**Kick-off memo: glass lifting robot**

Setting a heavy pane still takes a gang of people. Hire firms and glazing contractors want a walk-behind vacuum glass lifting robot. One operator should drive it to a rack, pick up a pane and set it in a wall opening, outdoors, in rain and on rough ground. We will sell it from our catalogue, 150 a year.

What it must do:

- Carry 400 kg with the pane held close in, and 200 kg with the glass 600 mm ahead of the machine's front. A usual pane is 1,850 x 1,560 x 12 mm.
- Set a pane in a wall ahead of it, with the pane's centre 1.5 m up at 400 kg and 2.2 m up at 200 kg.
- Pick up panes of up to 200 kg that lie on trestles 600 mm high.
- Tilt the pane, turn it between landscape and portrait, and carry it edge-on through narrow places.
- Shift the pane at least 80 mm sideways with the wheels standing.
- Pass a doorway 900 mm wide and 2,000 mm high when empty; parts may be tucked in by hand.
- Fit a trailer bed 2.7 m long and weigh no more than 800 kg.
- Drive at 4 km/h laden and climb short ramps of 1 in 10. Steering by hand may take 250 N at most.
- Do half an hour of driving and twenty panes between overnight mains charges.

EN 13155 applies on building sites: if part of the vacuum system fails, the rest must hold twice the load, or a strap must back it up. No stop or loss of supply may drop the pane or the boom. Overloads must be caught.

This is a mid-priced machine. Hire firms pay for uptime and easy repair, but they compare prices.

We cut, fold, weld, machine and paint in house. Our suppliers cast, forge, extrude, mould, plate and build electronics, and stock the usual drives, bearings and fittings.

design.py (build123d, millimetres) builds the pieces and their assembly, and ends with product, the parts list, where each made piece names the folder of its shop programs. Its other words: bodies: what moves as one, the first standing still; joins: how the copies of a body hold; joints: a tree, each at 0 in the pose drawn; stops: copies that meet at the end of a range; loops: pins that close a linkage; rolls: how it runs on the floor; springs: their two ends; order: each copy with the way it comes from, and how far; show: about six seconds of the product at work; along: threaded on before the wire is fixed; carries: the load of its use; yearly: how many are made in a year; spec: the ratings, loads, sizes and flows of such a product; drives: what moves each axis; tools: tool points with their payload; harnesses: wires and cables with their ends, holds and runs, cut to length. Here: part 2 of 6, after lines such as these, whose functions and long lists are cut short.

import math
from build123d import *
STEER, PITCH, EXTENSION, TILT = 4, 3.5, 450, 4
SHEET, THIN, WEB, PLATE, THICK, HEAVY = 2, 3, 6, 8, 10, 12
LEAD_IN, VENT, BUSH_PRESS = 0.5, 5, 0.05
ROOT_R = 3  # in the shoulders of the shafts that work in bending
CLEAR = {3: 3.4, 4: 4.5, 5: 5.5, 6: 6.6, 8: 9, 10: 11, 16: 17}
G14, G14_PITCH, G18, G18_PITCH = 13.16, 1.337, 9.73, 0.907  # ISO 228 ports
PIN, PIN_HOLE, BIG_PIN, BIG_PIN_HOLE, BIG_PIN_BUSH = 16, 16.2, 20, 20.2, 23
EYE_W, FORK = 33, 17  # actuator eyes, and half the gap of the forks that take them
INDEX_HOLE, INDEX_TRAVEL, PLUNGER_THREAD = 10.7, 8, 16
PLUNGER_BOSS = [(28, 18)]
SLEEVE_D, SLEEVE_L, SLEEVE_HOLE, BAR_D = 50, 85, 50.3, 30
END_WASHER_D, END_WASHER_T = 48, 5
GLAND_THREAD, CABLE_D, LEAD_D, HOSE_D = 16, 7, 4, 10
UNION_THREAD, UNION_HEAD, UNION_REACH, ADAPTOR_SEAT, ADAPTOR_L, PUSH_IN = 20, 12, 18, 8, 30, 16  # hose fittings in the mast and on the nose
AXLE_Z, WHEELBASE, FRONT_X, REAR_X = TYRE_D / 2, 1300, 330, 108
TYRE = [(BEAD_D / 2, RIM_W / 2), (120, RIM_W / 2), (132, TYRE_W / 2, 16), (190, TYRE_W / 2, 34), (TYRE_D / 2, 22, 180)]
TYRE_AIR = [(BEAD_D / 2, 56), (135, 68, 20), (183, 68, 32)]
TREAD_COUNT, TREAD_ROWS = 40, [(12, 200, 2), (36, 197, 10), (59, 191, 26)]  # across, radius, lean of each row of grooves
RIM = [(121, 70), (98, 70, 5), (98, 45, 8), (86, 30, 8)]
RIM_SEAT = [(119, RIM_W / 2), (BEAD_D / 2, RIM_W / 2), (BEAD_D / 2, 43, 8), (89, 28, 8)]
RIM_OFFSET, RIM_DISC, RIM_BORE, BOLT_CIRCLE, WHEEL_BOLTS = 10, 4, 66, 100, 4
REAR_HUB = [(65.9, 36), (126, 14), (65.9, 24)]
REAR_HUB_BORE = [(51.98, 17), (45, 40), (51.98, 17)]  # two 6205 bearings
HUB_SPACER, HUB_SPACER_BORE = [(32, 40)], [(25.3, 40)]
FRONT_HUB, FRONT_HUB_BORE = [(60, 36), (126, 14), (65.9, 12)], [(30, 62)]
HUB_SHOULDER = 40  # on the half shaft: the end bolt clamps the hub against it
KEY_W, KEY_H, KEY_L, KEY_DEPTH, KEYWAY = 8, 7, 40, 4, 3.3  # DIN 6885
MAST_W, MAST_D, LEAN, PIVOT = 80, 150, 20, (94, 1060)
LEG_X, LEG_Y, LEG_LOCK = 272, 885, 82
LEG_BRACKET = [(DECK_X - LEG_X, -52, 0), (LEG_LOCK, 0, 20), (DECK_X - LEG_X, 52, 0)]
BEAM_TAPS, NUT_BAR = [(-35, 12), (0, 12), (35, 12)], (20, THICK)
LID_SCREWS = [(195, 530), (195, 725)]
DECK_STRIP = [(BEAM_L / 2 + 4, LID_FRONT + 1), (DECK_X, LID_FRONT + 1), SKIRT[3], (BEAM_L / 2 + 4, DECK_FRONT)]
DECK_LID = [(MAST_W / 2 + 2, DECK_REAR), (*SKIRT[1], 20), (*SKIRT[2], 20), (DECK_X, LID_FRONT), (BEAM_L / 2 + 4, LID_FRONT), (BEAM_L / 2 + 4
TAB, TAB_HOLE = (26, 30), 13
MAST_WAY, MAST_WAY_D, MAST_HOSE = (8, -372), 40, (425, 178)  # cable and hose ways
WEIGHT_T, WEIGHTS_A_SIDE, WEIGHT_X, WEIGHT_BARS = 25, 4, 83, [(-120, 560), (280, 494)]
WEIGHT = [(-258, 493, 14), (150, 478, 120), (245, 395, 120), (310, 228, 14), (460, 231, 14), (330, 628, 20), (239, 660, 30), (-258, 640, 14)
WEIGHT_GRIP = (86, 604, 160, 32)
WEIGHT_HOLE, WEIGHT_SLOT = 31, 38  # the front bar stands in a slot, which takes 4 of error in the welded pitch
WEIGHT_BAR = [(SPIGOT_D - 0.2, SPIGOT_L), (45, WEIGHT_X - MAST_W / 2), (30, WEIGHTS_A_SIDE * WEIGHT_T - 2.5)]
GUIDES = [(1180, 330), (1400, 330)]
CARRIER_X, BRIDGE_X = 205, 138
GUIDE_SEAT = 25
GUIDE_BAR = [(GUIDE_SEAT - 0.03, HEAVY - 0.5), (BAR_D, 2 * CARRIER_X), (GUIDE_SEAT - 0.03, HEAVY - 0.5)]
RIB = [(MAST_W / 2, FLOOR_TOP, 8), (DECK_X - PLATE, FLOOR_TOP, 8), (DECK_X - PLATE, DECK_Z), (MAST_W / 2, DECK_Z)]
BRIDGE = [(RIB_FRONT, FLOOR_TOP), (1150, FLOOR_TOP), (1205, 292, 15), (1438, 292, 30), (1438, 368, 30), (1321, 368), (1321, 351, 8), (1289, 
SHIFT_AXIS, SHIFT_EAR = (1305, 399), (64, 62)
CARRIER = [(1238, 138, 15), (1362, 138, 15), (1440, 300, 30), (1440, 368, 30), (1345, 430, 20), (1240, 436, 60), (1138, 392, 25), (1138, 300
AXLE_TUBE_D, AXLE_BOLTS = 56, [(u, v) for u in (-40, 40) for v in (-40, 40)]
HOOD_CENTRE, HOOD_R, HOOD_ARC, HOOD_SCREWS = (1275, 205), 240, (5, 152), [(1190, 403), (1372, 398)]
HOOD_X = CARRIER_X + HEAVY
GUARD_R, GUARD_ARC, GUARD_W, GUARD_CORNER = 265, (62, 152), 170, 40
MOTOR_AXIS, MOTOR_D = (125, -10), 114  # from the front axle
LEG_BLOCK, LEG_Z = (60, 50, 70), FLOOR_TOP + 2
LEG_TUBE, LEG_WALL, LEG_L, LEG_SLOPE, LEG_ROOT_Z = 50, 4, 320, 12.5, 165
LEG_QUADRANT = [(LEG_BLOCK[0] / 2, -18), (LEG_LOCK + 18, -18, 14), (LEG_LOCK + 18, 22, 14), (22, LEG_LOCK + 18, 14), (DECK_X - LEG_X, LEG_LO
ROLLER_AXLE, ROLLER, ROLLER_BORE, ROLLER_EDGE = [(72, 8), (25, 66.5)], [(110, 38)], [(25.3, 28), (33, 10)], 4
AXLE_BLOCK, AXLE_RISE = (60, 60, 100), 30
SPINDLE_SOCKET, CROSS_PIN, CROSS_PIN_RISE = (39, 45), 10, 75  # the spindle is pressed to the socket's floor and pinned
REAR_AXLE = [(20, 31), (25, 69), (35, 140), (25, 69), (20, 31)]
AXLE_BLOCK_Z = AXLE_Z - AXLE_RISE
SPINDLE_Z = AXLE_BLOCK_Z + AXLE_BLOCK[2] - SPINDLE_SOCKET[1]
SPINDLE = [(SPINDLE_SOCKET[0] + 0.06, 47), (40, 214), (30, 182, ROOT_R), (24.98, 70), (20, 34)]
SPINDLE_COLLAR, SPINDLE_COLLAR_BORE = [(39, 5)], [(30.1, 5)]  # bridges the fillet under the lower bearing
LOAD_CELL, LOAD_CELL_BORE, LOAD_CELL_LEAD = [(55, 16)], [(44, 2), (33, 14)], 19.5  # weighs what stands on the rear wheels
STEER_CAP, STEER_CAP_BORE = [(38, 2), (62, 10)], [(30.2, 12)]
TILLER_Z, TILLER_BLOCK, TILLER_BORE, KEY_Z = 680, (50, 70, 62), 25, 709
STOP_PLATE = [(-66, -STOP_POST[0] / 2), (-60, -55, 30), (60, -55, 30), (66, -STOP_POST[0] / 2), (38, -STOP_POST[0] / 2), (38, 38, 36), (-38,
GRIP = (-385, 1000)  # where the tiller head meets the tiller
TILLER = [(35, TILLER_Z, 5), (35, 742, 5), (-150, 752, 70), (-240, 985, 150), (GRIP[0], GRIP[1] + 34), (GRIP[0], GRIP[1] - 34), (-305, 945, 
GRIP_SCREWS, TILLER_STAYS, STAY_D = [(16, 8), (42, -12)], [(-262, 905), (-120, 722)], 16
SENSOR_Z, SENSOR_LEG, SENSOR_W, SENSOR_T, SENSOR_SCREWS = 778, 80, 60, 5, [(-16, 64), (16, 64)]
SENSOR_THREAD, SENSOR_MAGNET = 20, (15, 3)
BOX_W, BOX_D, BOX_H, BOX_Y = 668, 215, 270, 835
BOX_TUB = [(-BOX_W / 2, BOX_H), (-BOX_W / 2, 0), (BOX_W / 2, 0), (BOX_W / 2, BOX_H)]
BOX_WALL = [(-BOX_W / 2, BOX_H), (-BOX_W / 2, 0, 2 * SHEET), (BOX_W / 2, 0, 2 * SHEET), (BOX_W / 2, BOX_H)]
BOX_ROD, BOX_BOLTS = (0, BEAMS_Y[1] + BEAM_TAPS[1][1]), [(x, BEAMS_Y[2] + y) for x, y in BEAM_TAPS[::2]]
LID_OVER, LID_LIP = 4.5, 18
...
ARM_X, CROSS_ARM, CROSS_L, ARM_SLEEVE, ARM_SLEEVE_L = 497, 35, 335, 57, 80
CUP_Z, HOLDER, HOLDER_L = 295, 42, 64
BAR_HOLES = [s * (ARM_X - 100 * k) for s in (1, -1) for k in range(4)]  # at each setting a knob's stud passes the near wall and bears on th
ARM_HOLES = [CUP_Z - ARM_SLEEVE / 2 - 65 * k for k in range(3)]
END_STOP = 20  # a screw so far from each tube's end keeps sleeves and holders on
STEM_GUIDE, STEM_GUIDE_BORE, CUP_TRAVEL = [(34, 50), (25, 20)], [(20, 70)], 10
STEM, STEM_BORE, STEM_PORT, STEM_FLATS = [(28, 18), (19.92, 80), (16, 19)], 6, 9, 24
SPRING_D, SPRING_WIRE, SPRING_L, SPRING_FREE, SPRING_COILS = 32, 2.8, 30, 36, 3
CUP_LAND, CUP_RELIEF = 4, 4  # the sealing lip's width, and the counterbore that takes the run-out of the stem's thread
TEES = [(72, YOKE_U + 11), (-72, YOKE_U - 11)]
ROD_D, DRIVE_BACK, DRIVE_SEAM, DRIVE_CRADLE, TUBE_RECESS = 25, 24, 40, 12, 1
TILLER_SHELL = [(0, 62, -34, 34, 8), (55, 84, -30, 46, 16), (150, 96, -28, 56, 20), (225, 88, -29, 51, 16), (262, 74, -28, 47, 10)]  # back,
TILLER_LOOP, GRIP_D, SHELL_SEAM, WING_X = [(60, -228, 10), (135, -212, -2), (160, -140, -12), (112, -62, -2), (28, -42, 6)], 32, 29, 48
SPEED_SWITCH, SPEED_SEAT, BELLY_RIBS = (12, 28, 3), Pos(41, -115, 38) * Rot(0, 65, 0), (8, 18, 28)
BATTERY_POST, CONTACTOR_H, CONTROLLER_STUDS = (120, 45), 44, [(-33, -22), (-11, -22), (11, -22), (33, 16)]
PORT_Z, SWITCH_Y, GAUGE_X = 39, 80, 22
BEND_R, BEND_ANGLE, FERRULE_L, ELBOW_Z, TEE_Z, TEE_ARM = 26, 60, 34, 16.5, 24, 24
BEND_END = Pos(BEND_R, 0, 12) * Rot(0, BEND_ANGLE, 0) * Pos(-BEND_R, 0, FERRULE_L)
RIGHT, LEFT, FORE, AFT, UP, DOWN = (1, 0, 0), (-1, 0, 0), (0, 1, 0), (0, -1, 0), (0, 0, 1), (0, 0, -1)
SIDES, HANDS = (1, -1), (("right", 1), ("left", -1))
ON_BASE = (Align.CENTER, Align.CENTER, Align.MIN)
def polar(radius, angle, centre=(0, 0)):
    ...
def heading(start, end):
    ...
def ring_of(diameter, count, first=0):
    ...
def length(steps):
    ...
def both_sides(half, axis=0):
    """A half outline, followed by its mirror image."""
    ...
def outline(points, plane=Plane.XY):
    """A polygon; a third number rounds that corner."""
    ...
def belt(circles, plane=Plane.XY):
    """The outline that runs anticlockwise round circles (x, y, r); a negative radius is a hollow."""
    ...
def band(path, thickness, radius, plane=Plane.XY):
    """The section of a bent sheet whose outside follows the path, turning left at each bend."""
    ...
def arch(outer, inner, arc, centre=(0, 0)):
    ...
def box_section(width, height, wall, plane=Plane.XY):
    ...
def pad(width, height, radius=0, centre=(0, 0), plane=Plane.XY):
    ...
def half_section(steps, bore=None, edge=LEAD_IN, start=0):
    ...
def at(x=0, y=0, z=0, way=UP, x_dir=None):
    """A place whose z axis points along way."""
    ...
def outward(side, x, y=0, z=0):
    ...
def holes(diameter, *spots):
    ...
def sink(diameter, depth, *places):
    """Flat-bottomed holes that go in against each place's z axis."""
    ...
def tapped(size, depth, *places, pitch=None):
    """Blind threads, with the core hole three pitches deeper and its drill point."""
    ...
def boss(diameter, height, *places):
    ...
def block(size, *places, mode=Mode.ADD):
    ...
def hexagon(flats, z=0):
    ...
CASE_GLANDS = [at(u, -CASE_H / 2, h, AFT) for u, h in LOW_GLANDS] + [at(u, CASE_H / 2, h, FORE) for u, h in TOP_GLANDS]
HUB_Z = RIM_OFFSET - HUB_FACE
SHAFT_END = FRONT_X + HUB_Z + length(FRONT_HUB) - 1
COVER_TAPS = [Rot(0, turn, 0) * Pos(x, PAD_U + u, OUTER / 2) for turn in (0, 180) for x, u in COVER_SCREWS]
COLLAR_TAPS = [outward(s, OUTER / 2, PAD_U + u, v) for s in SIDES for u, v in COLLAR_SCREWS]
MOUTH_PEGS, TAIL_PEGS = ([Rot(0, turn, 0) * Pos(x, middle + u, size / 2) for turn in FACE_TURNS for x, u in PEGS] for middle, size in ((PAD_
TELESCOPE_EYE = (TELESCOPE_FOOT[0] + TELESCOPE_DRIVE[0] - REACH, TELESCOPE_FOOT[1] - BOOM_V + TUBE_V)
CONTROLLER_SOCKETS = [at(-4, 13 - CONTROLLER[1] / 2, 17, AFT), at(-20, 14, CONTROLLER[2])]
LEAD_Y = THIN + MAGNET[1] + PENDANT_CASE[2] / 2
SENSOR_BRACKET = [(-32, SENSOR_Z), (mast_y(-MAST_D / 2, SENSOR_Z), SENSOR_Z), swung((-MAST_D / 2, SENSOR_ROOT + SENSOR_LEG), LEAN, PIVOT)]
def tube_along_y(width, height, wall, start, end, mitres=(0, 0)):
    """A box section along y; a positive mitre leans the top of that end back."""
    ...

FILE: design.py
def make_tab():
    with BuildPart() as part:
        extrude(outline(both_sides([(-TAB_HOLE, -TAB[1] / 2), (TAB[0] - TAB_HOLE, -TAB[1] / 2, 6)], axis=1)), WEB)
        holes(6, (0, 0))
    return part.part


def make_deck_rib():
    with BuildPart() as part:
        extrude(outline(RIB), PLATE)
    return part.part


def make_deck_strip():
    with BuildPart() as part:
        extrude(outline(DECK_STRIP), THIN)
    return part.part


def make_bridge_plate():
    with BuildPart() as part:
        extrude(outline(BRIDGE), HEAVY)
        holes(SLEEVE_HOLE, *GUIDES)
    return part.part


def make_shift_ear():
    with BuildPart() as part:
        extrude(outline(both_sides([(SHIFT_EAR[0] / 2, -SHIFT_EAR[1] / 2), (SHIFT_EAR[0] / 2, SHIFT_EAR[1] / 2, 6)])), HEAVY)
    return part.part


def make_leg_bracket():
    with BuildPart() as part:
        extrude(belt(LEG_BRACKET), PLATE)
        holes(BIG_PIN_HOLE, (0, 0))
        holes(CLEAR[PLUNGER_THREAD], (LEG_LOCK, 0))
    return part.part


def make_plunger_boss():
    with BuildPart() as part:
        extrude(belt(LOCK_BOSS), LOCK_BOSS_T)
        holes(LOCK_THREAD, (0, 0))
    return part.part


def make_leg_lock_boss():
    with BuildPart() as part:
        revolve(half_section(PLUNGER_BOSS))
        holes(PLUNGER_THREAD, (0, 0))
    return part.part


def make_weight_bar():
    with BuildPart() as part:
        revolve(half_section(WEIGHT_BAR))
        tapped(10, 20, at(z=length(WEIGHT_BAR)))
    return part.part


def make_counterweight():
    with BuildPart() as part:
        extrude(outline(WEIGHT), WEIGHT_T)
        holes(WEIGHT_HOLE, WEIGHT_BARS[0])
        with BuildSketch():
            with Locations(WEIGHT_BARS[1]):
                SlotOverall(WEIGHT_SLOT, WEIGHT_HOLE, rotation=heading(*WEIGHT_BARS))
            with Locations(WEIGHT_GRIP[:2]):
                SlotOverall(*WEIGHT_GRIP[2:])
        extrude(amount=WEIGHT_T, mode=Mode.SUBTRACT)
    return part.part


def make_end_washer():
    with BuildPart() as part:
        boss(END_WASHER_D, END_WASHER_T)
        holes(CLEAR[10], (0, 0))
    return part.part


def make_deck_lid():
    with BuildPart() as part:
        extrude(outline(DECK_LID), THIN)
        holes(CLEAR[6], *LID_SCREWS)
    return part.part


def make_holster_pad():
    with BuildPart() as part:
        extrude(pad(*HOLSTER_PAD, 4), 15)
    return part.part


def lead_slot(start):
    """Runs along y from a round end about (0, start), and out of the holster's lip."""
    with BuildSketch() as sketch:
        SlotCenterPoint((0, start + LEAD_SLOT), (0, start), LEAD_SLOT)
    return sketch.sketch


def make_holster():
    with BuildPart() as part:
        extrude(band(HOLSTER, THIN, THIN), HOLSTER_L)
        extrude(band(HOLSTER_LIP, THIN, THIN, Plane.YZ), HOLSTER_LIP_W / 2, both=True)
        extrude(lead_slot(LEAD_Y), HOLSTER_LIP[1][1], mode=Mode.SUBTRACT)
    return part.part


# ================================================================ axle carrier and front cover
def make_carrier_plate():
    with BuildPart() as part:
        extrude(outline(CARRIER), HEAVY)
        holes(AXLE_TUBE_D + 0.4, (WHEELBASE, AXLE_Z))
        holes(CLEAR[10], *[(WHEELBASE + u, AXLE_Z + v) for u, v in AXLE_BOLTS])
        holes(GUIDE_SEAT, *GUIDES)
        holes(8, *HOOD_SCREWS)
    return part.part


def make_guide_bar():
    with BuildPart() as part:
        revolve(half_section(GUIDE_BAR))
        tapped(10, 20, at(z=length(GUIDE_BAR)), at(way=DOWN))
    return part.part


def make_hood():
    with BuildPart() as part:
        extrude(arch(HOOD_R, HOOD_R - SHEET, HOOD_ARC), 2 * HOOD_X)
    return part.part


def make_hood_cheek():
    with BuildPart() as part:
        extrude(arch(HOOD_R, HOOD_R - 60, HOOD_ARC, HOOD_CENTRE), THIN)
        extrude(arch(GUARD_R, GUARD_R - 60, GUARD_ARC, (WHEELBASE, AXLE_Z)), THIN)
        holes(2 * (HOOD_R - 36), HOOD_CENTRE)
        holes(CLEAR[8], *HOOD_SCREWS)
    return part.part


def make_mudguard():
    with BuildPart() as part:
        extrude(arch(GUARD_R, GUARD_R - SHEET, GUARD_ARC), GUARD_W)
        for end, s in zip(GUARD_ARC, SIDES):
            middle = end + s * math.degrees(math.asin(GUARD_CORNER / (GUARD_R - SHEET / 2)))
            with BuildSketch(Plane((0, 0, GUARD_W - GUARD_CORNER), x_dir=(*polar(1, middle + 90), 0), z_dir=(*polar(1, middle), 0))):
                with Locations((-s * GUARD_CORNER, GUARD_CORNER)):
                    Rectangle(2 * GUARD_CORNER, 2 * GUARD_CORNER)
                Circle(GUARD_CORNER, mode=Mode.SUBTRACT)
            extrude(amount=GUARD_R + 1, mode=Mode.SUBTRACT)
    return part.part


def make_front_hub():
    with BuildPart() as part:
        revolve(half_section(FRONT_HUB, FRONT_HUB_BORE))
        holes(12, *ring_of(BOLT_CIRCLE, WHEEL_BOLTS, 45))
        block((2 * KEYWAY, KEY_W, length(FRONT_HUB)), (FRONT_HUB_BORE[0][0] / 2, 0), mode=Mode.SUBTRACT)
    return part.part


# ================================================================ stabilisers
def make_leg_block():
    with BuildPart() as part:
        block(LEG_BLOCK)
        holes(BIG_PIN_BUSH, (0, 0))
    return part.part


def make_leg_tube():
    with BuildPart() as part:
        tube_along_y(LEG_TUBE, LEG_TUBE, LEG_WALL, 0, LEG_L, (LEG_SLOPE, LEG_SLOPE))
        sink(VENT, LEG_WALL, at(0, LEG_L - 30, -LEG_TUBE / 2, DOWN))
    return part.part


def make_leg_quadrant():
    with BuildPart() as part:
        extrude(outline(LEG_QUADRANT), PLATE)
        holes(INDEX_HOLE, (LEG_LOCK, 0), (0, LEG_LOCK))
    return part.part


def make_roller_axle():
    with BuildPart() as part:
        revolve(half_section(ROLLER_AXLE))
        tapped(10, 22, at(z=length(ROLLER_AXLE)))
    return part.part


def make_roller():
    with BuildPart() as part:
        revolve(half_section(ROLLER, ROLLER_BORE, ROLLER_EDGE))
    return part.part


# ================================================================ steering
def make_axle_block():
    with BuildPart() as part:
        block(AXLE_BLOCK)
        holes(REAR_AXLE[2][0] + 0.2, at(z=AXLE_RISE, way=RIGHT))
        sink(*SPINDLE_SOCKET, (0, 0, AXLE_BLOCK[2]))
        holes(CROSS_PIN, at(z=CROSS_PIN_RISE, way=FORE))
    return part.part


def make_rear_axle():
    with BuildPart() as part:
        revolve(half_section(REAR_AXLE))
    return part.part


def make_rear_hub():
    with BuildPart() as part:
        revolve(half_section(REAR_HUB, REAR_HUB_BORE))
        holes(12, *ring_of(BOLT_CIRCLE, WHEEL_BOLTS, 45))
    return part.part


def make_hub_spacer():
    with BuildPart() as part:
        revolve(half_section(HUB_SPACER, HUB_SPACER_BORE))
    return part.part


def make_spindle():
    with BuildPart() as part:
        revolve(half_section(SPINDLE))
        with BuildSketch(Plane(at(TILLER_BORE / 2 - KEY_DEPTH, 0, KEY_Z - SPINDLE_Z, RIGHT, UP))):
            SlotOverall(KEY_L, KEY_W)
        extrude(amount=KEY_H, mode=Mode.SUBTRACT)
        holes(CROSS_PIN, at(z=AXLE_BLOCK_Z + CROSS_PIN_RISE - SPINDLE_Z, way=FORE))
    return part.part


def make_spindle_collar():
    with BuildPart() as part:
        revolve(half_section(SPINDLE_COLLAR, SPINDLE_COLLAR_BORE))
        Cone(SPINDLE_COLLAR_BORE[0][0] / 2 + ROOT_R, SPINDLE_COLLAR_BORE[0][0] / 2, ROOT_R, align=ON_BASE, mode=Mode.SUBTRACT)
    return part.part


def make_steering_cap():
    with BuildPart() as part:
        revolve(half_section(STEER_CAP, STEER_CAP_BORE))
    return part.part


def make_tiller_block():
    with BuildPart() as part:
        block(TILLER_BLOCK)
        holes(TILLER_BORE, (0, 0))
        block((2 * KEYWAY, KEY_W, TILLER_BLOCK[2]), (TILLER_BORE / 2, 0), mode=Mode.SUBTRACT)
    return part.part


def make_stop_plate():
    with BuildPart() as part:
        extrude(outline(STOP_PLATE), PLATE)
        holes(TILLER_BORE + 9, (0, 0))
    return part.part


def make_tiller_plate():
    with BuildPart() as part:
        extrude(outline(TILLER), WEB)
        holes(CLEAR[8], *[(GRIP[0] + u, GRIP[1] + v) for u, v in GRIP_SCREWS])
    return part.part


def make_tiller_stay():
    with BuildPart() as part:
        boss(STAY_D, TILLER_BLOCK[0])
    return part.part


def make_sensor_bracket():
    with BuildPart() as part:
        extrude(band(SENSOR_BRACKET, SENSOR_T, SENSOR_T + 1), SENSOR_W)
        sink(SENSOR_THREAD, SENSOR_T, at(0, SENSOR_Z, SENSOR_W / 2, AFT))
        sink(CLEAR[6], SENSOR_T, *[at(*polar(up, 90 + LEAN, SENSOR_BRACKET[1]), SENSOR_W / 2 + x, (*polar(1, LEAN), 0), UP) for x, up in SENSOR_SCREWS])
    return part.part


# ================================================================ battery box and enclosure
def make_box_tub():
    with BuildPart() as part:
        extrude(band(BOX_TUB, SHEET, SHEET), BOX_D - 2 * SHEET)
        sink(CLEAR[8], SHEET, *[at(x, 0, BOX_Y + BOX_D - SHEET - y, AFT) for x, y in [BOX_ROD, *BOX_BOLTS]])
    return part.part


def make_box_back():
    with BuildPart() as part:
        extrude(outline(BOX_WALL), SHEET)
        holes(GLAND_THREAD + 0.3, *BOX_GLANDS)
    return part.part


def make_box_front():
    with BuildPart() as part:
        extrude(outline(BOX_WALL), SHEET)
        holes(22.3, ISOLATOR_AT)
        with BuildSketch(), Locations(*BOX_VENTS):
            SlotOverall(*BOX_VENT[::-1], rotation=90)
        extrude(amount=SHEET, mode=Mode.SUBTRACT)
        holes(CLEAR[5], *[(x + s * pitch, y) for (x, y), pitch in BOX_UNITS for s in SIDES])
        extrude(pad(INLET[0] + 1, INLET[1] + 1, 2, (CHARGER_AT[0] + INLET_AT[0], CHARGER_AT[1] + INLET_AT[1])), SHEET, mode=Mode.SUBTRACT)
    return part.part


def make_box_lid():
    with BuildPart() as part:
        for across, along, plane in ((BOX_W, BOX_D, Plane.XZ), (BOX_D, BOX_W, Plane.YZ)):
            edge = across / 2 + LID_OVER
            extrude(band([(-edge, LID_LIP), (-edge, 0), (edge, 0), (edge, LID_LIP)], SHEET, SHEET, plane), along / 2 + LID_OVER - 2 * SHEET, both=True)
        holes(CLEAR[6], (0, -BOX_KNOB_Y))
    return part.part


def make_battery_stop():
    gap, front = BATTERY_X - BATTERY[0] / 2 - BATTERY_PLAY, BATTERY[1] / 2 + BATTERY_PLAY
    with BuildPart() as part:
        extrude(outline(both_sides([(gap, 10 - front, 4), (gap, front, 3), (BATTERY_STOP[0] / 2, front, 4), (BATTERY_STOP[0] / 2, front + BATTERY_STOP[1], 4)])), WEB)
        holes(CLEAR[8], *[(x, y - BATTERY_Y) for x, y in [BOX_ROD, *BOX_BOLTS]])
    return part.part


def make_battery_clamp():
    with BuildPart() as part:
        extrude(pad(*BATTERY_CLAMP, 6), WEB)
        holes(CLEAR[8], (0, 0))
    return part.part


def make_mounting_panel():
    with BuildPart() as part:
        extrude(pad(*PANEL, 4), PANEL_T)
        holes(CLEAR[4], *PANEL_SCREWS)
        holes(3, *[(BOARD_AT[0] + u, BOARD_AT[1] + v) for u, v in BOARD_SCREWS])
        holes(4, *UNIT_SCREWS)
    return part.part


def make_control_board():
    with BuildPart() as part:
        extrude(pad(*BOARD), BOARD_T)
        holes(3.2, *BOARD_SCREWS)
        holes(2.3, *[(CELL_AT[0] + u, CELL_AT[1] + v) for u, v in CELL_SCREWS])
    return part.part


# ================================================================ outer boom
def make_outer_boom():
    with BuildPart() as part:
        tube_along_y(OUTER, OUTER, OUTER_WALL, BOOM_TAIL, MOUTH, (0, MOUTH_MITRE))
        sink(PEG_HOLES[1], OUTER_WALL, *MOUTH_PEGS)
        sink(5, OUTER_WALL, *COVER_TAPS, *COLLAR_TAPS)
        sink(5, OUTER_WALL, *[(x, VALVE_U + u, OUTER / 2) for x, u in VALVE_SCREWS], *[(x, u, OUTER / 2) for x, u in BOOM_CLIPS])
    return part.part


def make_boom_cap():
    with BuildPart() as part:
        extrude(pad(OUTER, OUTER, 1.5 * OUTER_WALL), WEB)
    return part.part


def make_boom_cheek():
    with BuildPart() as part:
        extrude(outline(CHEEK), PLATE)
        holes(BAR_D + 0.2, (0, 0))
        holes(FOOT_PIN_HOLE, TELESCOPE_FOOT)
        holes(6, KEEPER_STAY)
        holes(5, *[clip[:2] for clip in CHEEK_CLIPS])
    return part.part


def make_pivot_pin():
    with BuildPart() as part:
        revolve(half_section(PIVOT_PIN))
        tapped(8, 18, *[at(x, y, 0, DOWN) for x, y in KEEPER_SCREWS])
    return part.part


def make_pivot_keeper():
    with BuildPart() as part:
        extrude(belt([(*KEEPER_STAY, 11), (0, 0, 22)]), KEEPER_T)
        holes(CLEAR[8], *KEEPER_SCREWS)
        holes(CLEAR[6], KEEPER_STAY)
    return part.part


def make_mouth_plate():
    with BuildPart() as part:
        extrude(outline(COLLAR), COLLAR_T)
        holes(CLEAR[5], *COLLAR_SCREWS)
    return part.part


def make_saddle():
    with BuildPart() as part:
        extrude(outline(both_sides(SADDLE)), THICK)
    return part.part


def make_eye_saddle():
    with BuildPart() as part:
        extrude(outline(both_sides(SADDLE + [(BOOM_EYE_R, SADDLE[-1][1], 8), (BOOM_EYE_R, BOOM_EYE_V + BOOM_EYE_R, BOOM_EYE_R)])), THICK)
        holes(BOOM_EYE_HOLE, (0, BOOM_EYE_V))
    return part.part


def make_lift_ear():
    with BuildPart() as part:
        extrude(pad(SADDLE_GAP, LIFT_EAR_H), WEB)
        holes(PIN_HOLE, (0, 0))
    return part.part


def make_lift_boss():
    with BuildPart() as part:
        revolve(half_section(LIFT_BOSS, LIFT_BOSS_BORE))
    return part.part


def make_chain_tray():
    with BuildPart() as part:
        extrude(outline(CHANNEL_SECTION), TRAY_U[1] - TRAY_U[0])
        sink(4, CHANNEL[2], *[at(x, 0, TRAY_U[1] - CHAIN_FIXED - u, AFT) for x, u in CHAIN_SCREWS])
    return part.part


def make_hose_duct():
    with BuildPart() as part:
        extrude(outline(CHANNEL_SECTION), DUCT_U[1] - DUCT_U[0])
    return part.part


def pegged(thickness, hole):
    with BuildPart() as part:
        extrude(pad(*PAD[:2], 3), thickness)
        holes(hole, *PEGS)
    return part.part


def make_wear_pad():
    return pegged(PAD[2], PEG_HOLES[1])


def make_pad_shim():
    return pegged(SHIM_T, PEG_HOLES[1])


def make_mouth_pad():
    return pegged(PAD[2], PEG_HOLES[0])


def make_mouth_shim():
    return pegged(SHIM_T, PEG_HOLES[0])


def make_pad_peg():
    with BuildPart() as part:
        revolve(half_section(PEG))
    return part.part


def make_pad_cover():
    with BuildPart() as part:
        extrude(pad(*PAD_COVER, 6), WEB)
        holes(CLEAR[5], *COVER_SCREWS)
    return part.part


# ================================================================ inner boom and nose
def make_inner_boom():
    with BuildPart() as part:
        tube_along_y(INNER, INNER, INNER_WALL, 0, INNER_L)
        sink(PEG_HOLES[0], INNER_WALL, *TAIL_PEGS)
    return part.part

def make_nose_arm():
    with BuildPart() as part:
        extrude(outline(ARM), THICK)
        holes(PIN_HOLE, TILT_FOOT)
        holes(CLEAR[10], ARM_STAY)
        holes(5, *ARM_CLIPS)
    return part.part


def make_arm_spacer():
    with BuildPart() as part:
        revolve(half_section(ARM_SPACER, ARM_SPACER_BORE))
    return part.part


def make_arm_bridge():
    with BuildPart() as part:
        extrude(pad(INNER + 2 * THICK, ARM_TOP - ARM_LOW, 3), PLATE)
    return part.part


def make_chain_shelf():
    with BuildPart() as part:
        extrude(pad(CHANNEL[0] + SHELF_LAP, SHELF_L, centre=(SHELF_LAP / 2, SHELF_L / 2)), WEB)
        holes(4, *CHAIN_SCREWS)
    return part.part


def make_nose_wall():
    with BuildPart() as part:
        extrude(outline(both_sides(NOSE_WALL)), HEAVY)
        holes(5, *WALL_CLIPS, LEAD_CLIP_AT)
    return part.part


def make_nose_cheek():
    with BuildPart() as part:
        extrude(outline(NOSE_CHEEK), PLATE)
        holes(BIG_PIN_BUSH, (0, 0))
        holes(BIG_PIN_HOLE, ROCKER_PIVOT)
    return part.part


def trunnion_half(seat):
    with BuildSketch() as sketch:
        add(outline(both_sides(TRUNNION_BLOCK)))
        Circle(seat / 2, mode=Mode.SUBTRACT)
    return sketch.sketch


def make_trunnion_block():
    with BuildPart() as part:
        extrude(trunnion_half(BIG_PIN_BUSH), HEAVY)
        holes(6, *[at(s * TRUNNION_SCREW, 0, HEAVY / 2, FORE) for s in SIDES])
    return part.part


def make_trunnion_cap():
    with BuildPart() as part:
        extrude(trunnion_half(BIG_PIN_BUSH), HEAVY)
        holes(CLEAR[6], *[at(s * TRUNNION_SCREW, 0, HEAVY / 2, FORE) for s in SIDES])
    return part.part


def make_telescope_lug():
    (u, v), under = TELESCOPE_EYE, TUBE_V - INNER / 2
    with BuildPart() as part:
        extrude(outline([(u - 18, v - 18, 17), (WALL_U - 22, v - 18, 8), (WALL_U - 12, under), (WALL_U - 72, under), (WALL_U - 76, v + 18, 8), (u - 18, v + 18, 17)]), PLATE)
        holes(PIN_HOLE, TELESCOPE_EYE)
    return part.part


def make_coupling_plate():
    with BuildPart() as part:
        extrude(pad(*COUPLING_PLATE), WEB)
        holes(G14, *COUPLINGS)
    return part.part


def make_rocker():
    with BuildPart() as part:
        extrude(belt(ROCKER), PLATE)
        holes(ROCKER_TUBE[0][0] + 0.3, (0, 0))
        holes(PIN_HOLE, ROCKER_ROD, ROCKER_LINK)
    return part.part


def make_rocker_tube():
    with BuildPart() as part:
        revolve(half_section(ROCKER_TUBE, ROCKER_TUBE_BORE))
    return part.part


def make_rocker_pin():
    with BuildPart() as part:
        revolve(half_section(ROCKER_PIN))
    return part.part


def make_tilt_link():
    with BuildPart() as part:
        extrude(belt(LINK), THICK)
        holes(LINK_BUSH, (0, 0), (LINK_L, 0))
        holes(LINK_HOLE, LINK_HOLE_AT)
    return part.part


def make_link_spacer():
    with BuildPart() as part:
        revolve(half_section(LINK_SPACER, LINK_SPACER_BORE))
    return part.part


def make_foot_spacer():
    with BuildPart() as part:
        revolve(half_section(FOOT_SPACER, FOOT_SPACER_BORE))
    return part.part


# ================================================================ head and yoke
def make_hub_barrel():
    with BuildPart() as part:
        revolve(half_section(BARREL, BARREL_BORE))
        extrude(pad(2 * BARREL_SIDE, BARREL_TOP + BARREL_SIDE, centre=(0, (BARREL_SIDE - BARREL_TOP) / 2)), length(BARREL), mode=Mode.INTERSECT)
    return part.part


def make_crank():
    with BuildPart() as part:
        extrude(belt(CRANK), HEAVY)
        holes(PIN + 0.05, CRANK_PIN)
    return part.part


def make_trunnion_boss():
    with BuildPart() as part:
        revolve(half_section(TRUNNION_BOSS, TRUNNION_BOSS_BORE))
    return part.part


def make_trunnion():
    with BuildPart() as part:
        revolve(half_section(TRUNNION, TRUNNION_BORE))
    return part.part


def make_index_plate():
    with BuildPart() as part:
        boss(FLANGE_D, PLATE)
        for ear, radius in (((0, -INDEX_R), LOCK_LUG), (RELEASE_AT, RELEASE_BUTTON[1][0] / 2)):
            extrude(belt([(0, 0, radius), (*ear, radius)]), PLATE)
        block((HEAVY + 0.1, FLANGE_D / 2, PLATE), (0, BARREL_TOP + 4 + FLANGE_D / 4), mode=Mode.SUBTRACT)  # takes the crank
        holes(ROTOR[1][0] + 12, (0, 0))  # clears the weld of shaft and disc
        holes(FLANGE_HOLE, *[(x, v) for x, v in ring_of(2 * INDEX_R, INDEX_COUNT) if abs(x) > LOCK_LUG])
        holes(LOCK_THREAD, (0, -INDEX_R))
        holes(RELEASE_BUTTON[0][0] + RELEASE_PLAY, RELEASE_AT)
        holes(LEVEL_SWITCH[0][0], polar(LEVEL_R, -LEVEL_ANGLE))
    return part.part


def make_release_bar():
    with BuildPart() as part:
        extrude(belt(RELEASE_BAR), RELEASE_T)
        holes(CLEAR[8], (0, -INDEX_R))
        holes(CLEAR[6], RELEASE_AT)
    return part.part


def make_release_button():
    with BuildPart() as part:
        revolve(half_section(RELEASE_BUTTON))
        tapped(6, 10, at(way=DOWN))
    return part.part


def make_rotor_shaft():
    with BuildPart() as part:
        revolve(half_section(ROTOR))
        tapped(8, 18, *[at(x, y, 0, DOWN) for x, y in ring_of(ROTOR_CIRCLE, ROTOR_SCREWS)])
    return part.part


def make_rotor_cap():
    with BuildPart() as part:
        boss(ROTOR_CAP_D, WEB)
        holes(CLEAR[8], *ring_of(ROTOR_CIRCLE, ROTOR_SCREWS))
    return part.part


def make_rotor_disc():
    with BuildPart() as part:
        boss(DISC_D, HEAVY)
        holes(ROTOR[2][0] + 0.3, (0, 0))
        holes(LOCK_HOLE, *ring_of(2 * INDEX_R, INDEX_COUNT))
        with Locations(*[(x, y, LEVEL_MAGNET[1]) for x, y in ring_of(2 * LEVEL_R, 2, LEVEL_ANGLE)]):
            sink(MAGNET_POCKET, LEVEL_MAGNET[1], at())
            Cone(MAGNET_POCKET / 2, 0, MAGNET_POCKET / 2 / math.tan(math.radians(59)), align=ON_BASE, mode=Mode.SUBTRACT)  # the drill's point
    return part.part


def make_knuckle_plate():
    with BuildPart() as part:
        extrude(belt(KNUCKLE), HEAVY)
        holes(BIG_PIN_BUSH, (0, 0))
        holes(PIN, *[polar(SWIVEL_LOCK, a) for a in range(-90, 91, SWIVEL_STEP)])
    return part.part


def make_yoke_plate():
    with BuildPart() as part:
        extrude(belt(YOKE_PLATE), PLATE)
        holes(BIG_PIN, (0, 0))
        holes(PIN, (SWIVEL_LOCK, 0))
        extrude(pad(MAIN_BAR + 0.4, MAIN_BAR + 0.4, 1.5 * MAIN_WALL, (YOKE_U - SWIVEL_U, 0)), PLATE, mode=Mode.SUBTRACT)
    return part.part


def make_main_bar():
    with BuildPart() as part:
        extrude(box_section(MAIN_BAR, MAIN_BAR, MAIN_WALL, Plane.YZ), MAIN_L / 2, both=True)
        sink(5, MAIN_WALL, *[at(x, u - YOKE_U, -MAIN_BAR / 2, DOWN) for x, u in TEES])
        sink(CLEAR[10], MAIN_WALL, *[at(x, -MAIN_BAR / 2, 0, AFT) for x in BAR_HOLES])
        sink(6, MAIN_WALL, *[at(s * (MAIN_L / 2 - END_STOP), -MAIN_BAR / 2, 0, AFT) for s in SIDES])
    return part.part


def make_arm_sleeve():
    with BuildPart() as part:
        extrude(box_section(ARM_SLEEVE, ARM_SLEEVE, THIN, Plane.YZ), ARM_SLEEVE_L / 2, both=True)
        sink(CLEAR[10], THIN, at(0, -ARM_SLEEVE / 2, 0, AFT))
    return part.part


def make_cross_arm():
    with BuildPart() as part:
        extrude(box_section(CROSS_ARM, CROSS_ARM, THIN), CROSS_L)
        sink(CLEAR[10], THIN, *[at(-CROSS_ARM / 2, 0, z, LEFT) for z in ARM_HOLES])
        sink(6, THIN, at(-CROSS_ARM / 2, 0, CROSS_L - END_STOP, LEFT))
    return part.part


def make_cup_holder():
    with BuildPart() as part:
        extrude(box_section(HOLDER, HOLDER, THIN), HOLDER_L / 2, both=True)
        sink(CLEAR[10], THIN, at(-HOLDER / 2, 0, 0, LEFT))
    return part.part


def make_stem_guide():
    with BuildPart() as part:
        revolve(half_section(STEM_GUIDE, STEM_GUIDE_BORE))
    return part.part


def make_cup_stem():
    with BuildPart() as part:
        revolve(half_section(STEM))
        extrude(pad(STEM_FLATS, 2 * STEM_FLATS), length(STEM), mode=Mode.INTERSECT)  # a spanner holds the head while the cup is screwed on
        holes(STEM_BORE, (0, 0))  # the vacuum reaches the cup through the stem
        tapped(G14, STEM_PORT, at(way=DOWN), pitch=G14_PITCH)
    return part.part


def make_cup_spring():
    with BuildPart() as part:
        boss(SPRING_D, SPRING_L)
        holes(SPRING_D - 2 * SPRING_WIRE, (0, 0))
    return part.part


# ================================================================ bought units
def make_tyre():
    with BuildPart() as part:
        revolve(outline(both_sides(TYRE, axis=1) + both_sides(TYRE_AIR, axis=1)[::-1], Plane.XZ))
        grooves = [Rot(0, 0, (k + (n + (s > 0)) / 2) * 360 / TREAD_COUNT) * Pos(radius, 0, s * across) * Rot(0, -s * lean, 0) * Rot(s * (-1) ** n * 42, 0, 0)
                   for k in range(TREAD_COUNT) for s in SIDES for n, (across, radius, lean) in enumerate(TREAD_ROWS)]
        with Locations(*grooves):
            Box(12, 5, 36, mode=Mode.SUBTRACT)
    return part.part


def make_rim():
    with BuildPart() as part:
        revolve(outline(both_sides(RIM, axis=1) + both_sides(RIM_SEAT, axis=1)[::-1], Plane.XZ))
        boss(2 * RIM[-1][0] + 2, RIM_DISC, (0, 0, RIM_OFFSET))
        holes(RIM_BORE, (0, 0))
        holes(13, *ring_of(BOLT_CIRCLE, WHEEL_BOLTS, 45))
        boss(8, 30, Pos(93, 0, 37) * Rot(0, -35, 0))  # valve
    return part.part


def make_transaxle():
    with BuildPart() as part:
        extrude(belt([(0, 0, 82), (*MOTOR_AXIS, 62)], Plane.YZ.offset(-135)), 90)
        boss(AXLE_TUBE_D, 570, at(-285, way=RIGHT))
        for s in SIDES:
            extrude(pad(110, 110, 12, plane=Plane(outward(s, CARRIER_X))), -16)
            sink(10, 16, *[outward(s, CARRIER_X, u, v) for u, v in AXLE_BOLTS])
        sink(BAR_D + 0.1, 570, at(285, way=RIGHT))
        sink(47.1, 12.2, *[outward(s, 275.1) for s in SIDES])
        sink(HUB_SHOULDER + 0.4, 10, *[outward(s, 285) for s in SIDES])
    return part.part


def make_traction_motor():
    with BuildPart() as part:
        revolve(half_section([(MOTOR_D, 178), (96, 42)], edge=3))  # the spring brake is the smaller drum
        boss(6, 16, *[at(u, MOTOR_D / 2 - 6, 60, FORE) for u in (-16, 16)])
        block((56, 24, 14), at(0, MOTOR_D / 2 - 12, 60, FORE))
    return part.part


def make_half_shaft():
    with BuildPart() as part:
        revolve(half_section([(BAR_D, SHAFT_END - 5)], start=5))
        block((6, KEY_W, KEY_L), (BAR_D / 2, 0, SHAFT_END - KEY_L - 8))
        boss(47, 12, (0, 0, 263))  # its bearing
        boss(HUB_SHOULDER, 15, at(z=FRONT_X + HUB_Z, way=DOWN))
        sink(10, 24, (0, 0, SHAFT_END))
    return part.part


def actuator_motor(drive):
    _, _, width, depth, gearbox, top = drive
    case = lambda z, less=0: pad(width - 2 * less, depth - 2 * less, 0.36 * width - less, (0, (depth - width) / 2), Plane.XY.offset(z))
    cover_screws = [at(s * 0.35 * width, y, DRIVE_BACK, DOWN) for s in SIDES for y in (24, depth - 0.85 * width)]
    with BuildPart() as part:
        extrude(belt([(0, 0, 18), (18, DRIVE_BACK + 1, 0), (-18, DRIVE_BACK + 1, 0)], Plane.YZ), EYE_W / 2, both=True)
        extrude(case(DRIVE_BACK), DRIVE_SEAM - DRIVE_BACK - 1)
        extrude(case(DRIVE_SEAM, less=1), -1)  # the seam of the gear cover
        extrude(case(DRIVE_SEAM), top - DRIVE_SEAM)
        fillet(part.edges().group_by(Axis.Z)[-1], 6)
        block((width, 2 * width, top - gearbox - DRIVE_CRADLE), (0, tube_size(drive)[1] / 2 - width, gearbox), mode=Mode.SUBTRACT)
        block((width, width, top), (0, -width / 2, gearbox), mode=Mode.SUBTRACT)
        extrude(pad(*tube_size(drive), 7, plane=Plane.XY.offset(gearbox)), top, mode=Mode.SUBTRACT)  # the motor's end cradles the tube
        sink(7, 3, *cover_screws)
        boss(5.5, 2.5, *[screw * Pos(0, 0, -3) for screw in cover_screws])
        holes(PIN + 0.1, at(way=RIGHT))
    return part.part


def tube_size(drive):
    return 0.7 * drive[2] + 2, 0.8 * drive[2]


def actuator_tube(drive):
    (shut, stroke, _, _, gearbox, _), (across, high) = drive, tube_size(drive)
    with BuildPart() as part:
        extrude(pad(across, high, 7, plane=Plane.XY.offset(gearbox)), shut - 46 - gearbox)
        block((2 * TUBE_RECESS, high - 18, shut), *[(s * across / 2, 0) for s in SIDES], mode=Mode.SUBTRACT)
        sink(ROD_D + 0.2, shut - gearbox - 5, (0, 0, shut))
        sink(ROD_D + 6.2, stroke + 12, (0, 0, gearbox + 17 + stroke))
    return part.part


def actuator_wiper(drive):
    with BuildPart() as part:
        extrude(pad(*tube_size(drive), 7, plane=Plane.XY.offset(drive[0] - 46)), 8)
        holes(ROD_D + 0.2, (0, 0, drive[0] - 40))
    return part.part


def actuator_rod(drive):
    shut, gearbox = drive[0], drive[4]
    with BuildPart() as part:
        boss(ROD_D + 6, 12, (0, 0, gearbox + 5))
        boss(ROD_D, shut - gearbox - 5, (0, 0, gearbox + 5))
        boss(EYE_W, EYE_W, at(-EYE_W / 2, 0, shut, RIGHT))
        holes(PIN + 0.1, at(0, 0, shut, RIGHT))
    return part.part


def tiller_shell():
    with BuildPart() as part:
        loft([pad(width, top - low, corner, (0, (top + low) / 2), Plane.XZ.offset(back)) for back, width, low, top, corner in TILLER_SHELL])
    return part.part


def make_tiller_head():
    with BuildPart() as part:
        add(tiller_shell())
        for s in SIDES:
            path = Spline(*[(s * x, y, z) for x, y, z in TILLER_LOOP], tangents=[(s, 0, 0), (-s, 0, 0)], mode=Mode.PRIVATE)
            sweep(pad(GRIP_D, GRIP_D, GRIP_D / 2 - 1, plane=Plane(path @ 0, z_dir=path % 0)), path)
        boss(20, 2 * TILLER_LOOP[0][0] + 4, at(-TILLER_LOOP[0][0] - 2, *TILLER_LOOP[0][1:], RIGHT))
        split(bisect_by=Plane.XY.offset(SHELL_SEAM), keep=Keep.BOTTOM)
        block((TILLER_BLOCK[0], 46, 54), at(0, 0, -3, FORE))
        sink(8, 14, *[outward(s, TILLER_BLOCK[0] / 2, u, v) for s in SIDES for u, v in GRIP_SCREWS])
    return part.part


def make_tiller_head_cover():
    with BuildPart() as part:
        add(tiller_shell())
        split(bisect_by=Plane.XY.offset(SHELL_SEAM), keep=Keep.TOP)
        extrude(pad(*[size + 1 for size in SPEED_SWITCH], plane=Plane(SPEED_SEAT)), 10, mode=Mode.SUBTRACT)
    return part.part


def make_speed_switch():
    with BuildPart() as part:
        extrude(pad(*SPEED_SWITCH), 8)
        fillet(part.edges().group_by(Axis.Z)[-1], 2)
    return part.part


def make_belly_pad():
    back = TILLER_SHELL[-1][0]
    with BuildPart() as part:
        extrude(outline([(-back, -28), (-back, 47), (-back - 40, 47, 12), (-back - 36, -5, 40), (-back - 22, -28, 8)], Plane.YZ), 33, both=True)
        boss(4, 40, *[at(-20, -back - 37.5 - z / 13, z, RIGHT) for z in BELLY_RIBS])
    return part.part


def make_throttle_wing():
    with BuildPart() as part:
        extrude(belt([(0, -34, 7), (0, 0, 23), (0, 34, 7), (0, 0, 23)]), 10)
        for s in SIDES:
            extrude(pad(34, 10, 4, (0, s * 33)), 28)
        holes(20, (0, 0))
    return part.part


def make_steering_sensor():
    with BuildPart() as part:
        boss(SENSOR_THREAD, SENSOR_T, (0, 0, -SENSOR_T))
        extrude(hexagon(27), 8)
        boss(24, 30)
        extrude(pad(46, 50, 6, plane=Plane.XY.offset(30)), 58)
    return part.part


def make_battery():
    with BuildPart() as part:
        extrude(pad(*BATTERY[:2], 8), BATTERY[2])
        boss(18, 4, *[(s * BATTERY_POST[0], BATTERY_POST[1], BATTERY[2]) for s in SIDES])
        boss(8, 18, *[(s * BATTERY_POST[0], BATTERY_POST[1], BATTERY[2]) for s in SIDES])
    return part.part


def make_isolator():
    with BuildPart() as part:
        extrude(pad(62, 44, 6), 22)
        boss(8, 14, *[(s * 16, 0, 22) for s in SIDES])
        boss(22, 14, at(way=DOWN))
        extrude(pad(20, 8, 3, plane=Plane.XY.offset(-32)), 18)
        sink(5, 10, *[at(s * ISOLATOR_SCREWS, way=DOWN) for s in SIDES])
    return part.part


def make_main_fuse():
    with BuildPart() as part:
        extrude(pad(88, 46, 4, (0, 8)), 20)
        block((19, 5, 8), *[(s * 13, 22, 20) for s in SIDES])  # the blade fuses of the two vacuum circuits
        boss(8, 14, *[(s * 25, 0, 20) for s in SIDES])
        sink(5, 10, *[at(s * FUSE_SCREWS, way=DOWN) for s in SIDES])
    return part.part


def make_charger():
    with BuildPart() as part:
        extrude(pad(200, 96, 6), 36)
        extrude(pad(*INLET, 2, INLET_AT), -6)
        block((24, 16, 16), (*INLET_AT, -6), mode=Mode.SUBTRACT)  # IEC 60320 C18 inlet
        sink(5, 10, *[at(s * CHARGER_SCREWS, way=DOWN) for s in SIDES])
    return part.part


def make_enclosure():
    with BuildPart() as part:
        extrude(pad(CASE_D, CASE_H, 8), CASE_DEEP)
        extrude(pad(CASE_D - 2 * CASE_WALL, CASE_H - 2 * CASE_WALL, 5, plane=Plane.XY.offset(CASE_WALL)), CASE_DEEP, mode=Mode.SUBTRACT)
        boss(13, CASE_DEEP, *CASE_CORNERS)
        sink(4, 16, *[(u, v, CASE_DEEP) for u, v in CASE_CORNERS])
        boss(12, PANEL_Z, *PANEL_SCREWS)
        sink(4, PANEL_Z - 1.5, *[(u, v, PANEL_Z) for u, v in PANEL_SCREWS])
        for size, spots in ((CLEAR[6], CASE_SCREWS), (MAST_WAY_D, [MAST_WAY])):
            sink(size, CASE_WALL, *[at(-CASE_D / 2, along - CASE_MID[1], x - CASE_X, LEFT) for x, along in spots])
        sink(GLAND_THREAD + 0.3, CASE_WALL, *CASE_GLANDS)
        sink(22, CASE_WALL, at(STOP_AT[0], CASE_H / 2, STOP_AT[1], FORE))
    return part.part


def make_enclosure_lid():
    with BuildPart() as part:
        extrude(pad(CASE_D, CASE_H, 8), CASE_LID)
        fillet(part.edges().group_by(Axis.Z)[-1], 3)
        extrude(pad(CASE_D - 2 * CASE_WALL, CASE_H - 2 * CASE_WALL, 5), CASE_LID - CASE_WALL, mode=Mode.SUBTRACT)
        boss(13, CASE_LID - 2, *CASE_CORNERS)
        holes(CLEAR[4], *CASE_CORNERS)
        sink(8, 5, *[(u, v, CASE_LID) for u, v in CASE_CORNERS])
    return part.part


def make_traction_controller():
    with BuildPart() as part:
        extrude(pad(*CONTROLLER[:2], 5), 5)
        extrude(pad(CONTROLLER[0], CONTROLLER[1] - 26, 5), CONTROLLER[2])
        boss(6, 10, *[(u, v, CONTROLLER[2]) for u, v in CONTROLLER_STUDS])
        holes(CLEAR[4], *CONTROLLER_SCREWS)
        for place in CONTROLLER_SOCKETS:
            block((10, 10, 9), place * at(way=DOWN), mode=Mode.SUBTRACT)  # Mini-Fit sockets
    return part.part


def make_contactor():
    with BuildPart() as part:
        extrude(pad(24, 88, 5), 5)
        extrude(pad(46, 60, 5), CONTACTOR_H)
        boss(6, 10, *[(0, s * 16, CONTACTOR_H) for s in SIDES])
        holes(CLEAR[4], *CONTACTOR_SCREWS)
    return part.part


def make_stop_button():
    with BuildPart() as part:
        revolve(outline([(0, 0), (14.75, 0), (14.75, 11), (10, 11), (10, 20), (20, 20), (20, 39, 9), (0, 39)], Plane.XZ))
        boss(22, 13, at(way=DOWN))
    return part.part


def make_stop_contacts():
    with BuildPart() as part:
        boss(29, 12)
        block((30, 30, 32), (0, 0, 12))
        sink(22, 12, at(way=DOWN))
    return part.part


def make_alarm_lamp():
    with BuildPart() as part:
        revolve(outline([(0, -30), (9, -30), (9, -12), (11, -12), (11, 0), (15, 0), (15, 30, 12), (0, 30)], Plane.XZ))
    return part.part


def make_overload_switch():
    with BuildPart() as part:
        extrude(pad(92, 26, 5), 10)
        extrude(pad(48, 26, 3), 26)
        holes(CLEAR[8], *[(x, 0) for x, _ in BEAM_TAPS[::2]])
    return part.part


def make_axle_load_cell():
    with BuildPart() as part:
        revolve(half_section(LOAD_CELL, LOAD_CELL_BORE))
    return part.part


def make_level_switch():
    with BuildPart() as part:
        revolve(half_section(LEVEL_SWITCH))
    return part.part


def make_pendant():
    with BuildPart() as part:
        extrude(pad(*PENDANT_CASE[:2], 12), PENDANT_CASE[2])
        fillet(part.edges().group_by(Axis.Z)[-1], 4)
        with Locations((0, -20, PENDANT_CASE[2])), GridLocations(22, 25, 2, 5):
            Cylinder(7, 2, align=ON_BASE)
    return part.part


def make_pendant_stop():
    """The glazier's own stop, in series on both channels with the one on the enclosure"""
    with BuildPart() as part:
        revolve(outline([(0, 0), (9, 0), (9, 6), (15, 6), (15, 16, 6), (0, 16)], Plane.XZ))
    return part.part


def make_vacuum_pump():
    with BuildPart() as part:
        extrude(pad(56, 156, 8, (0, 6)), 6)
        holes(CLEAR[6], *PUMP_SCREWS)
        boss(52, 70, at(0, -52, 31, FORE))
        extrude(pad(60, 36, 6, (0, 34)), 68)
        boss(14, 12, at(0, 52, PORT_Z, FORE))
    return part.part


def make_reservoir():
    with BuildPart() as part:
        revolve(outline([(0, -98), (35, -98, 14), (35, 98, 14), (0, 98)], Plane.XY.offset(PORT_Z)), Axis((0, 0, PORT_Z), FORE))
        block((24, 200, 6), (0, -18))
        block((94, 20, 6), (0, TANK_SCREWS[1][1]))
        holes(CLEAR[6], TANK_SCREWS[0], *[(s * TANK_SCREWS[1][0], TANK_SCREWS[1][1]) for s in SIDES])
        block((72, 20, 20), (0, SWITCH_Y, PORT_Z - 10))
        sink(G14, 12, at(0, 98, PORT_Z, FORE), at(0, -98, PORT_Z, AFT))
        sink(G18, 10, *[outward(s, 36, SWITCH_Y, PORT_Z) for s in SIDES])
    return part.part


def port_part(thread, steps):
    """A fitting that screws into a port and seats on z = 0."""
    with BuildPart() as part:
        revolve(half_section(steps, edge=1))
        boss(thread, 7, at(way=DOWN))
    return part.part


def make_vacuum_valve():
    with BuildPart() as part:
        extrude(pad(*VALVE[:2], 6), VALVE[2])
        boss(16, 12, *[at(s * VALVE_PORTS, VALVE[1] / 2, VALVE[2] / 2, FORE) for s in SIDES])
        boss(10, 18, at(-VALVE[0] / 2, -12, VALVE[2] - 6, LEFT))
        sink(G14, 12, *[at(s * VALVE_PORTS, -VALVE[1] / 2, VALVE[2] / 2, AFT) for s in SIDES])
        sink(G18, 9, *[(s * GAUGE_X, 0, VALVE[2]) for s in SIDES])
        holes(CLEAR[5], *VALVE_SCREWS)
        sink(10, VALVE[2] - VALVE_GRIP, *[(x, u, VALVE[2]) for x, u in VALVE_SCREWS])
    return part.part


def make_valve_knob():
    with BuildPart() as part:
        revolve(half_section([(20, 30)], edge=3))
    return part.part


def make_hose_bend():
    with BuildPart() as part:
        boss(G14, 10, at(way=DOWN))
        extrude(hexagon(17), 12)
        holes(7, (0, 0))
        with BuildSketch(Plane.XY.offset(12)):
            Circle(5.5)
            Circle(3.5, mode=Mode.SUBTRACT)
        revolve(axis=Axis((BEND_R, 0, 12), FORE), revolution_arc=BEND_ANGLE)
        boss(16, FERRULE_L, BEND_END * Pos(0, 0, -FERRULE_L))
        sink(7, FERRULE_L, BEND_END)
    return part.part


def make_cup_elbow():
    with BuildPart() as part:
        boss(G14, 7, at(way=DOWN))
        extrude(hexagon(16), 5.5)
        boss(15, 25)
        boss(18, 36, at(-9, 0, ELBOW_Z, RIGHT))
        sink(7, ELBOW_Z + 7, (0, 0, ELBOW_Z))
        sink(7, 31, at(27, 0, ELBOW_Z, RIGHT))
    return part.part


def make_hose_coupling():
    with BuildPart() as part:
        revolve(half_section([(18, 22), (15, 20)], edge=1))
        boss(G14, 18, at(way=DOWN))
        holes(7, (0, 0))
    return part.part


def make_mast_union():
    with BuildPart() as part:
        extrude(hexagon(24), UNION_HEAD)
        boss(UNION_THREAD, UNION_REACH, at(way=DOWN))
        holes(7, (0, 0))
        sink(G14, 11, (0, 0, UNION_HEAD))
        sink(HOSE_D + 0.2, PUSH_IN, at(z=-UNION_REACH, way=DOWN))
    return part.part


def make_hose_adaptor():
    with BuildPart() as part:
        extrude(hexagon(17), 13)
        boss(16, ADAPTOR_L)
        holes(7, (0, 0))
        sink(G14, 11, at(way=DOWN))
        sink(HOSE_D + 0.2, PUSH_IN, (0, 0, ADAPTOR_L))
    return part.part


def make_hose_tee():
    with BuildPart() as part:
        boss(5, 6, at(way=DOWN))
        extrude(hexagon(14), 8)
        boss(15, TEE_Z + TEE_ARM)
        boss(17, 2 * TEE_ARM, at(-TEE_ARM, 0, TEE_Z, RIGHT))
        holes(7, at(0, 0, TEE_Z, RIGHT))
        sink(6.5, TEE_ARM, (0, 0, TEE_Z + TEE_ARM))
    return part.part


def chain_windows(*links):
    block((CHAIN[0] - 10, CHAIN_LINK / 2, CHAIN[1] + 4), *[link * Pos(0, 0, -CHAIN[1] / 2 - 2) for link in links], mode=Mode.SUBTRACT)


def make_energy_chain_bend():
    with BuildPart() as part:
        for (width, height), mode in ((CHAIN, Mode.ADD), (CHAIN_INSIDE, Mode.SUBTRACT)):
            revolve(pad(width, height, centre=(0, -CHAIN_R), plane=Plane.XZ), Axis.X, -180, mode=mode)
            extrude(pad(width, height, centre=(0, -CHAIN_R), plane=Plane.XZ), CHAIN_BEND - CHAIN_FIXED, mode=mode)
            extrude(pad(width, height, centre=(0, CHAIN_R), plane=Plane.XZ), -CHAIN_ROLLS, mode=mode)
        chain_windows(*[Pos(0, u, CHAIN_R) for u in range(CHAIN_LINK // 2, CHAIN_ROLLS, CHAIN_LINK)], *[Rot(a, 0, 0) * Pos(0, 0, CHAIN_R) for a in range(15, 180, 30)])
    return part.part


def make_energy_chain_run():
    """The links that stay straight and travel with the inner boom."""
    run = REACH + EXTENSION + CHAIN_MOVING - CHAIN_BEND - CHAIN_ROLLS
    with BuildPart() as part:
        for (width, height), mode in ((CHAIN, Mode.ADD), (CHAIN_INSIDE, Mode.SUBTRACT)):
            extrude(pad(width, height, plane=Plane.XZ), -run, mode=mode)
        chain_windows(*[Pos(0, u) for u in range(CHAIN_LINK // 2, int(run) - 10, CHAIN_LINK)])
    return part.part


def make_chain_bracket():
    with BuildPart() as part:
        block((CHAIN[0], CHAIN_END, CHAIN[1]), (0, CHAIN_END / 2))
        block((CHAIN[0], 34, 3), (0, 17))
        for x, size in zip(CHAIN_LANES, (HOSE_D, HOSE_D, CABLE_D)):
            holes(size, at(x, 0, CHAIN[1] / 2, FORE))
        holes(CLEAR[4], *CHAIN_SCREWS)
    return part.part


def make_cup_plate():
    with BuildPart() as part:
        revolve(outline([(0, 0), (20, 0), (22, 8), (86, 10, 3), (86, 20), (0, 20)], Plane.XZ))
        holes(16, (0, 0))
        sink(16.5, CUP_RELIEF, at(way=DOWN))
        sink(7, 13, *[at(x, y, 0, DOWN) for x, y in ring_of(116, 6)])
    return part.part
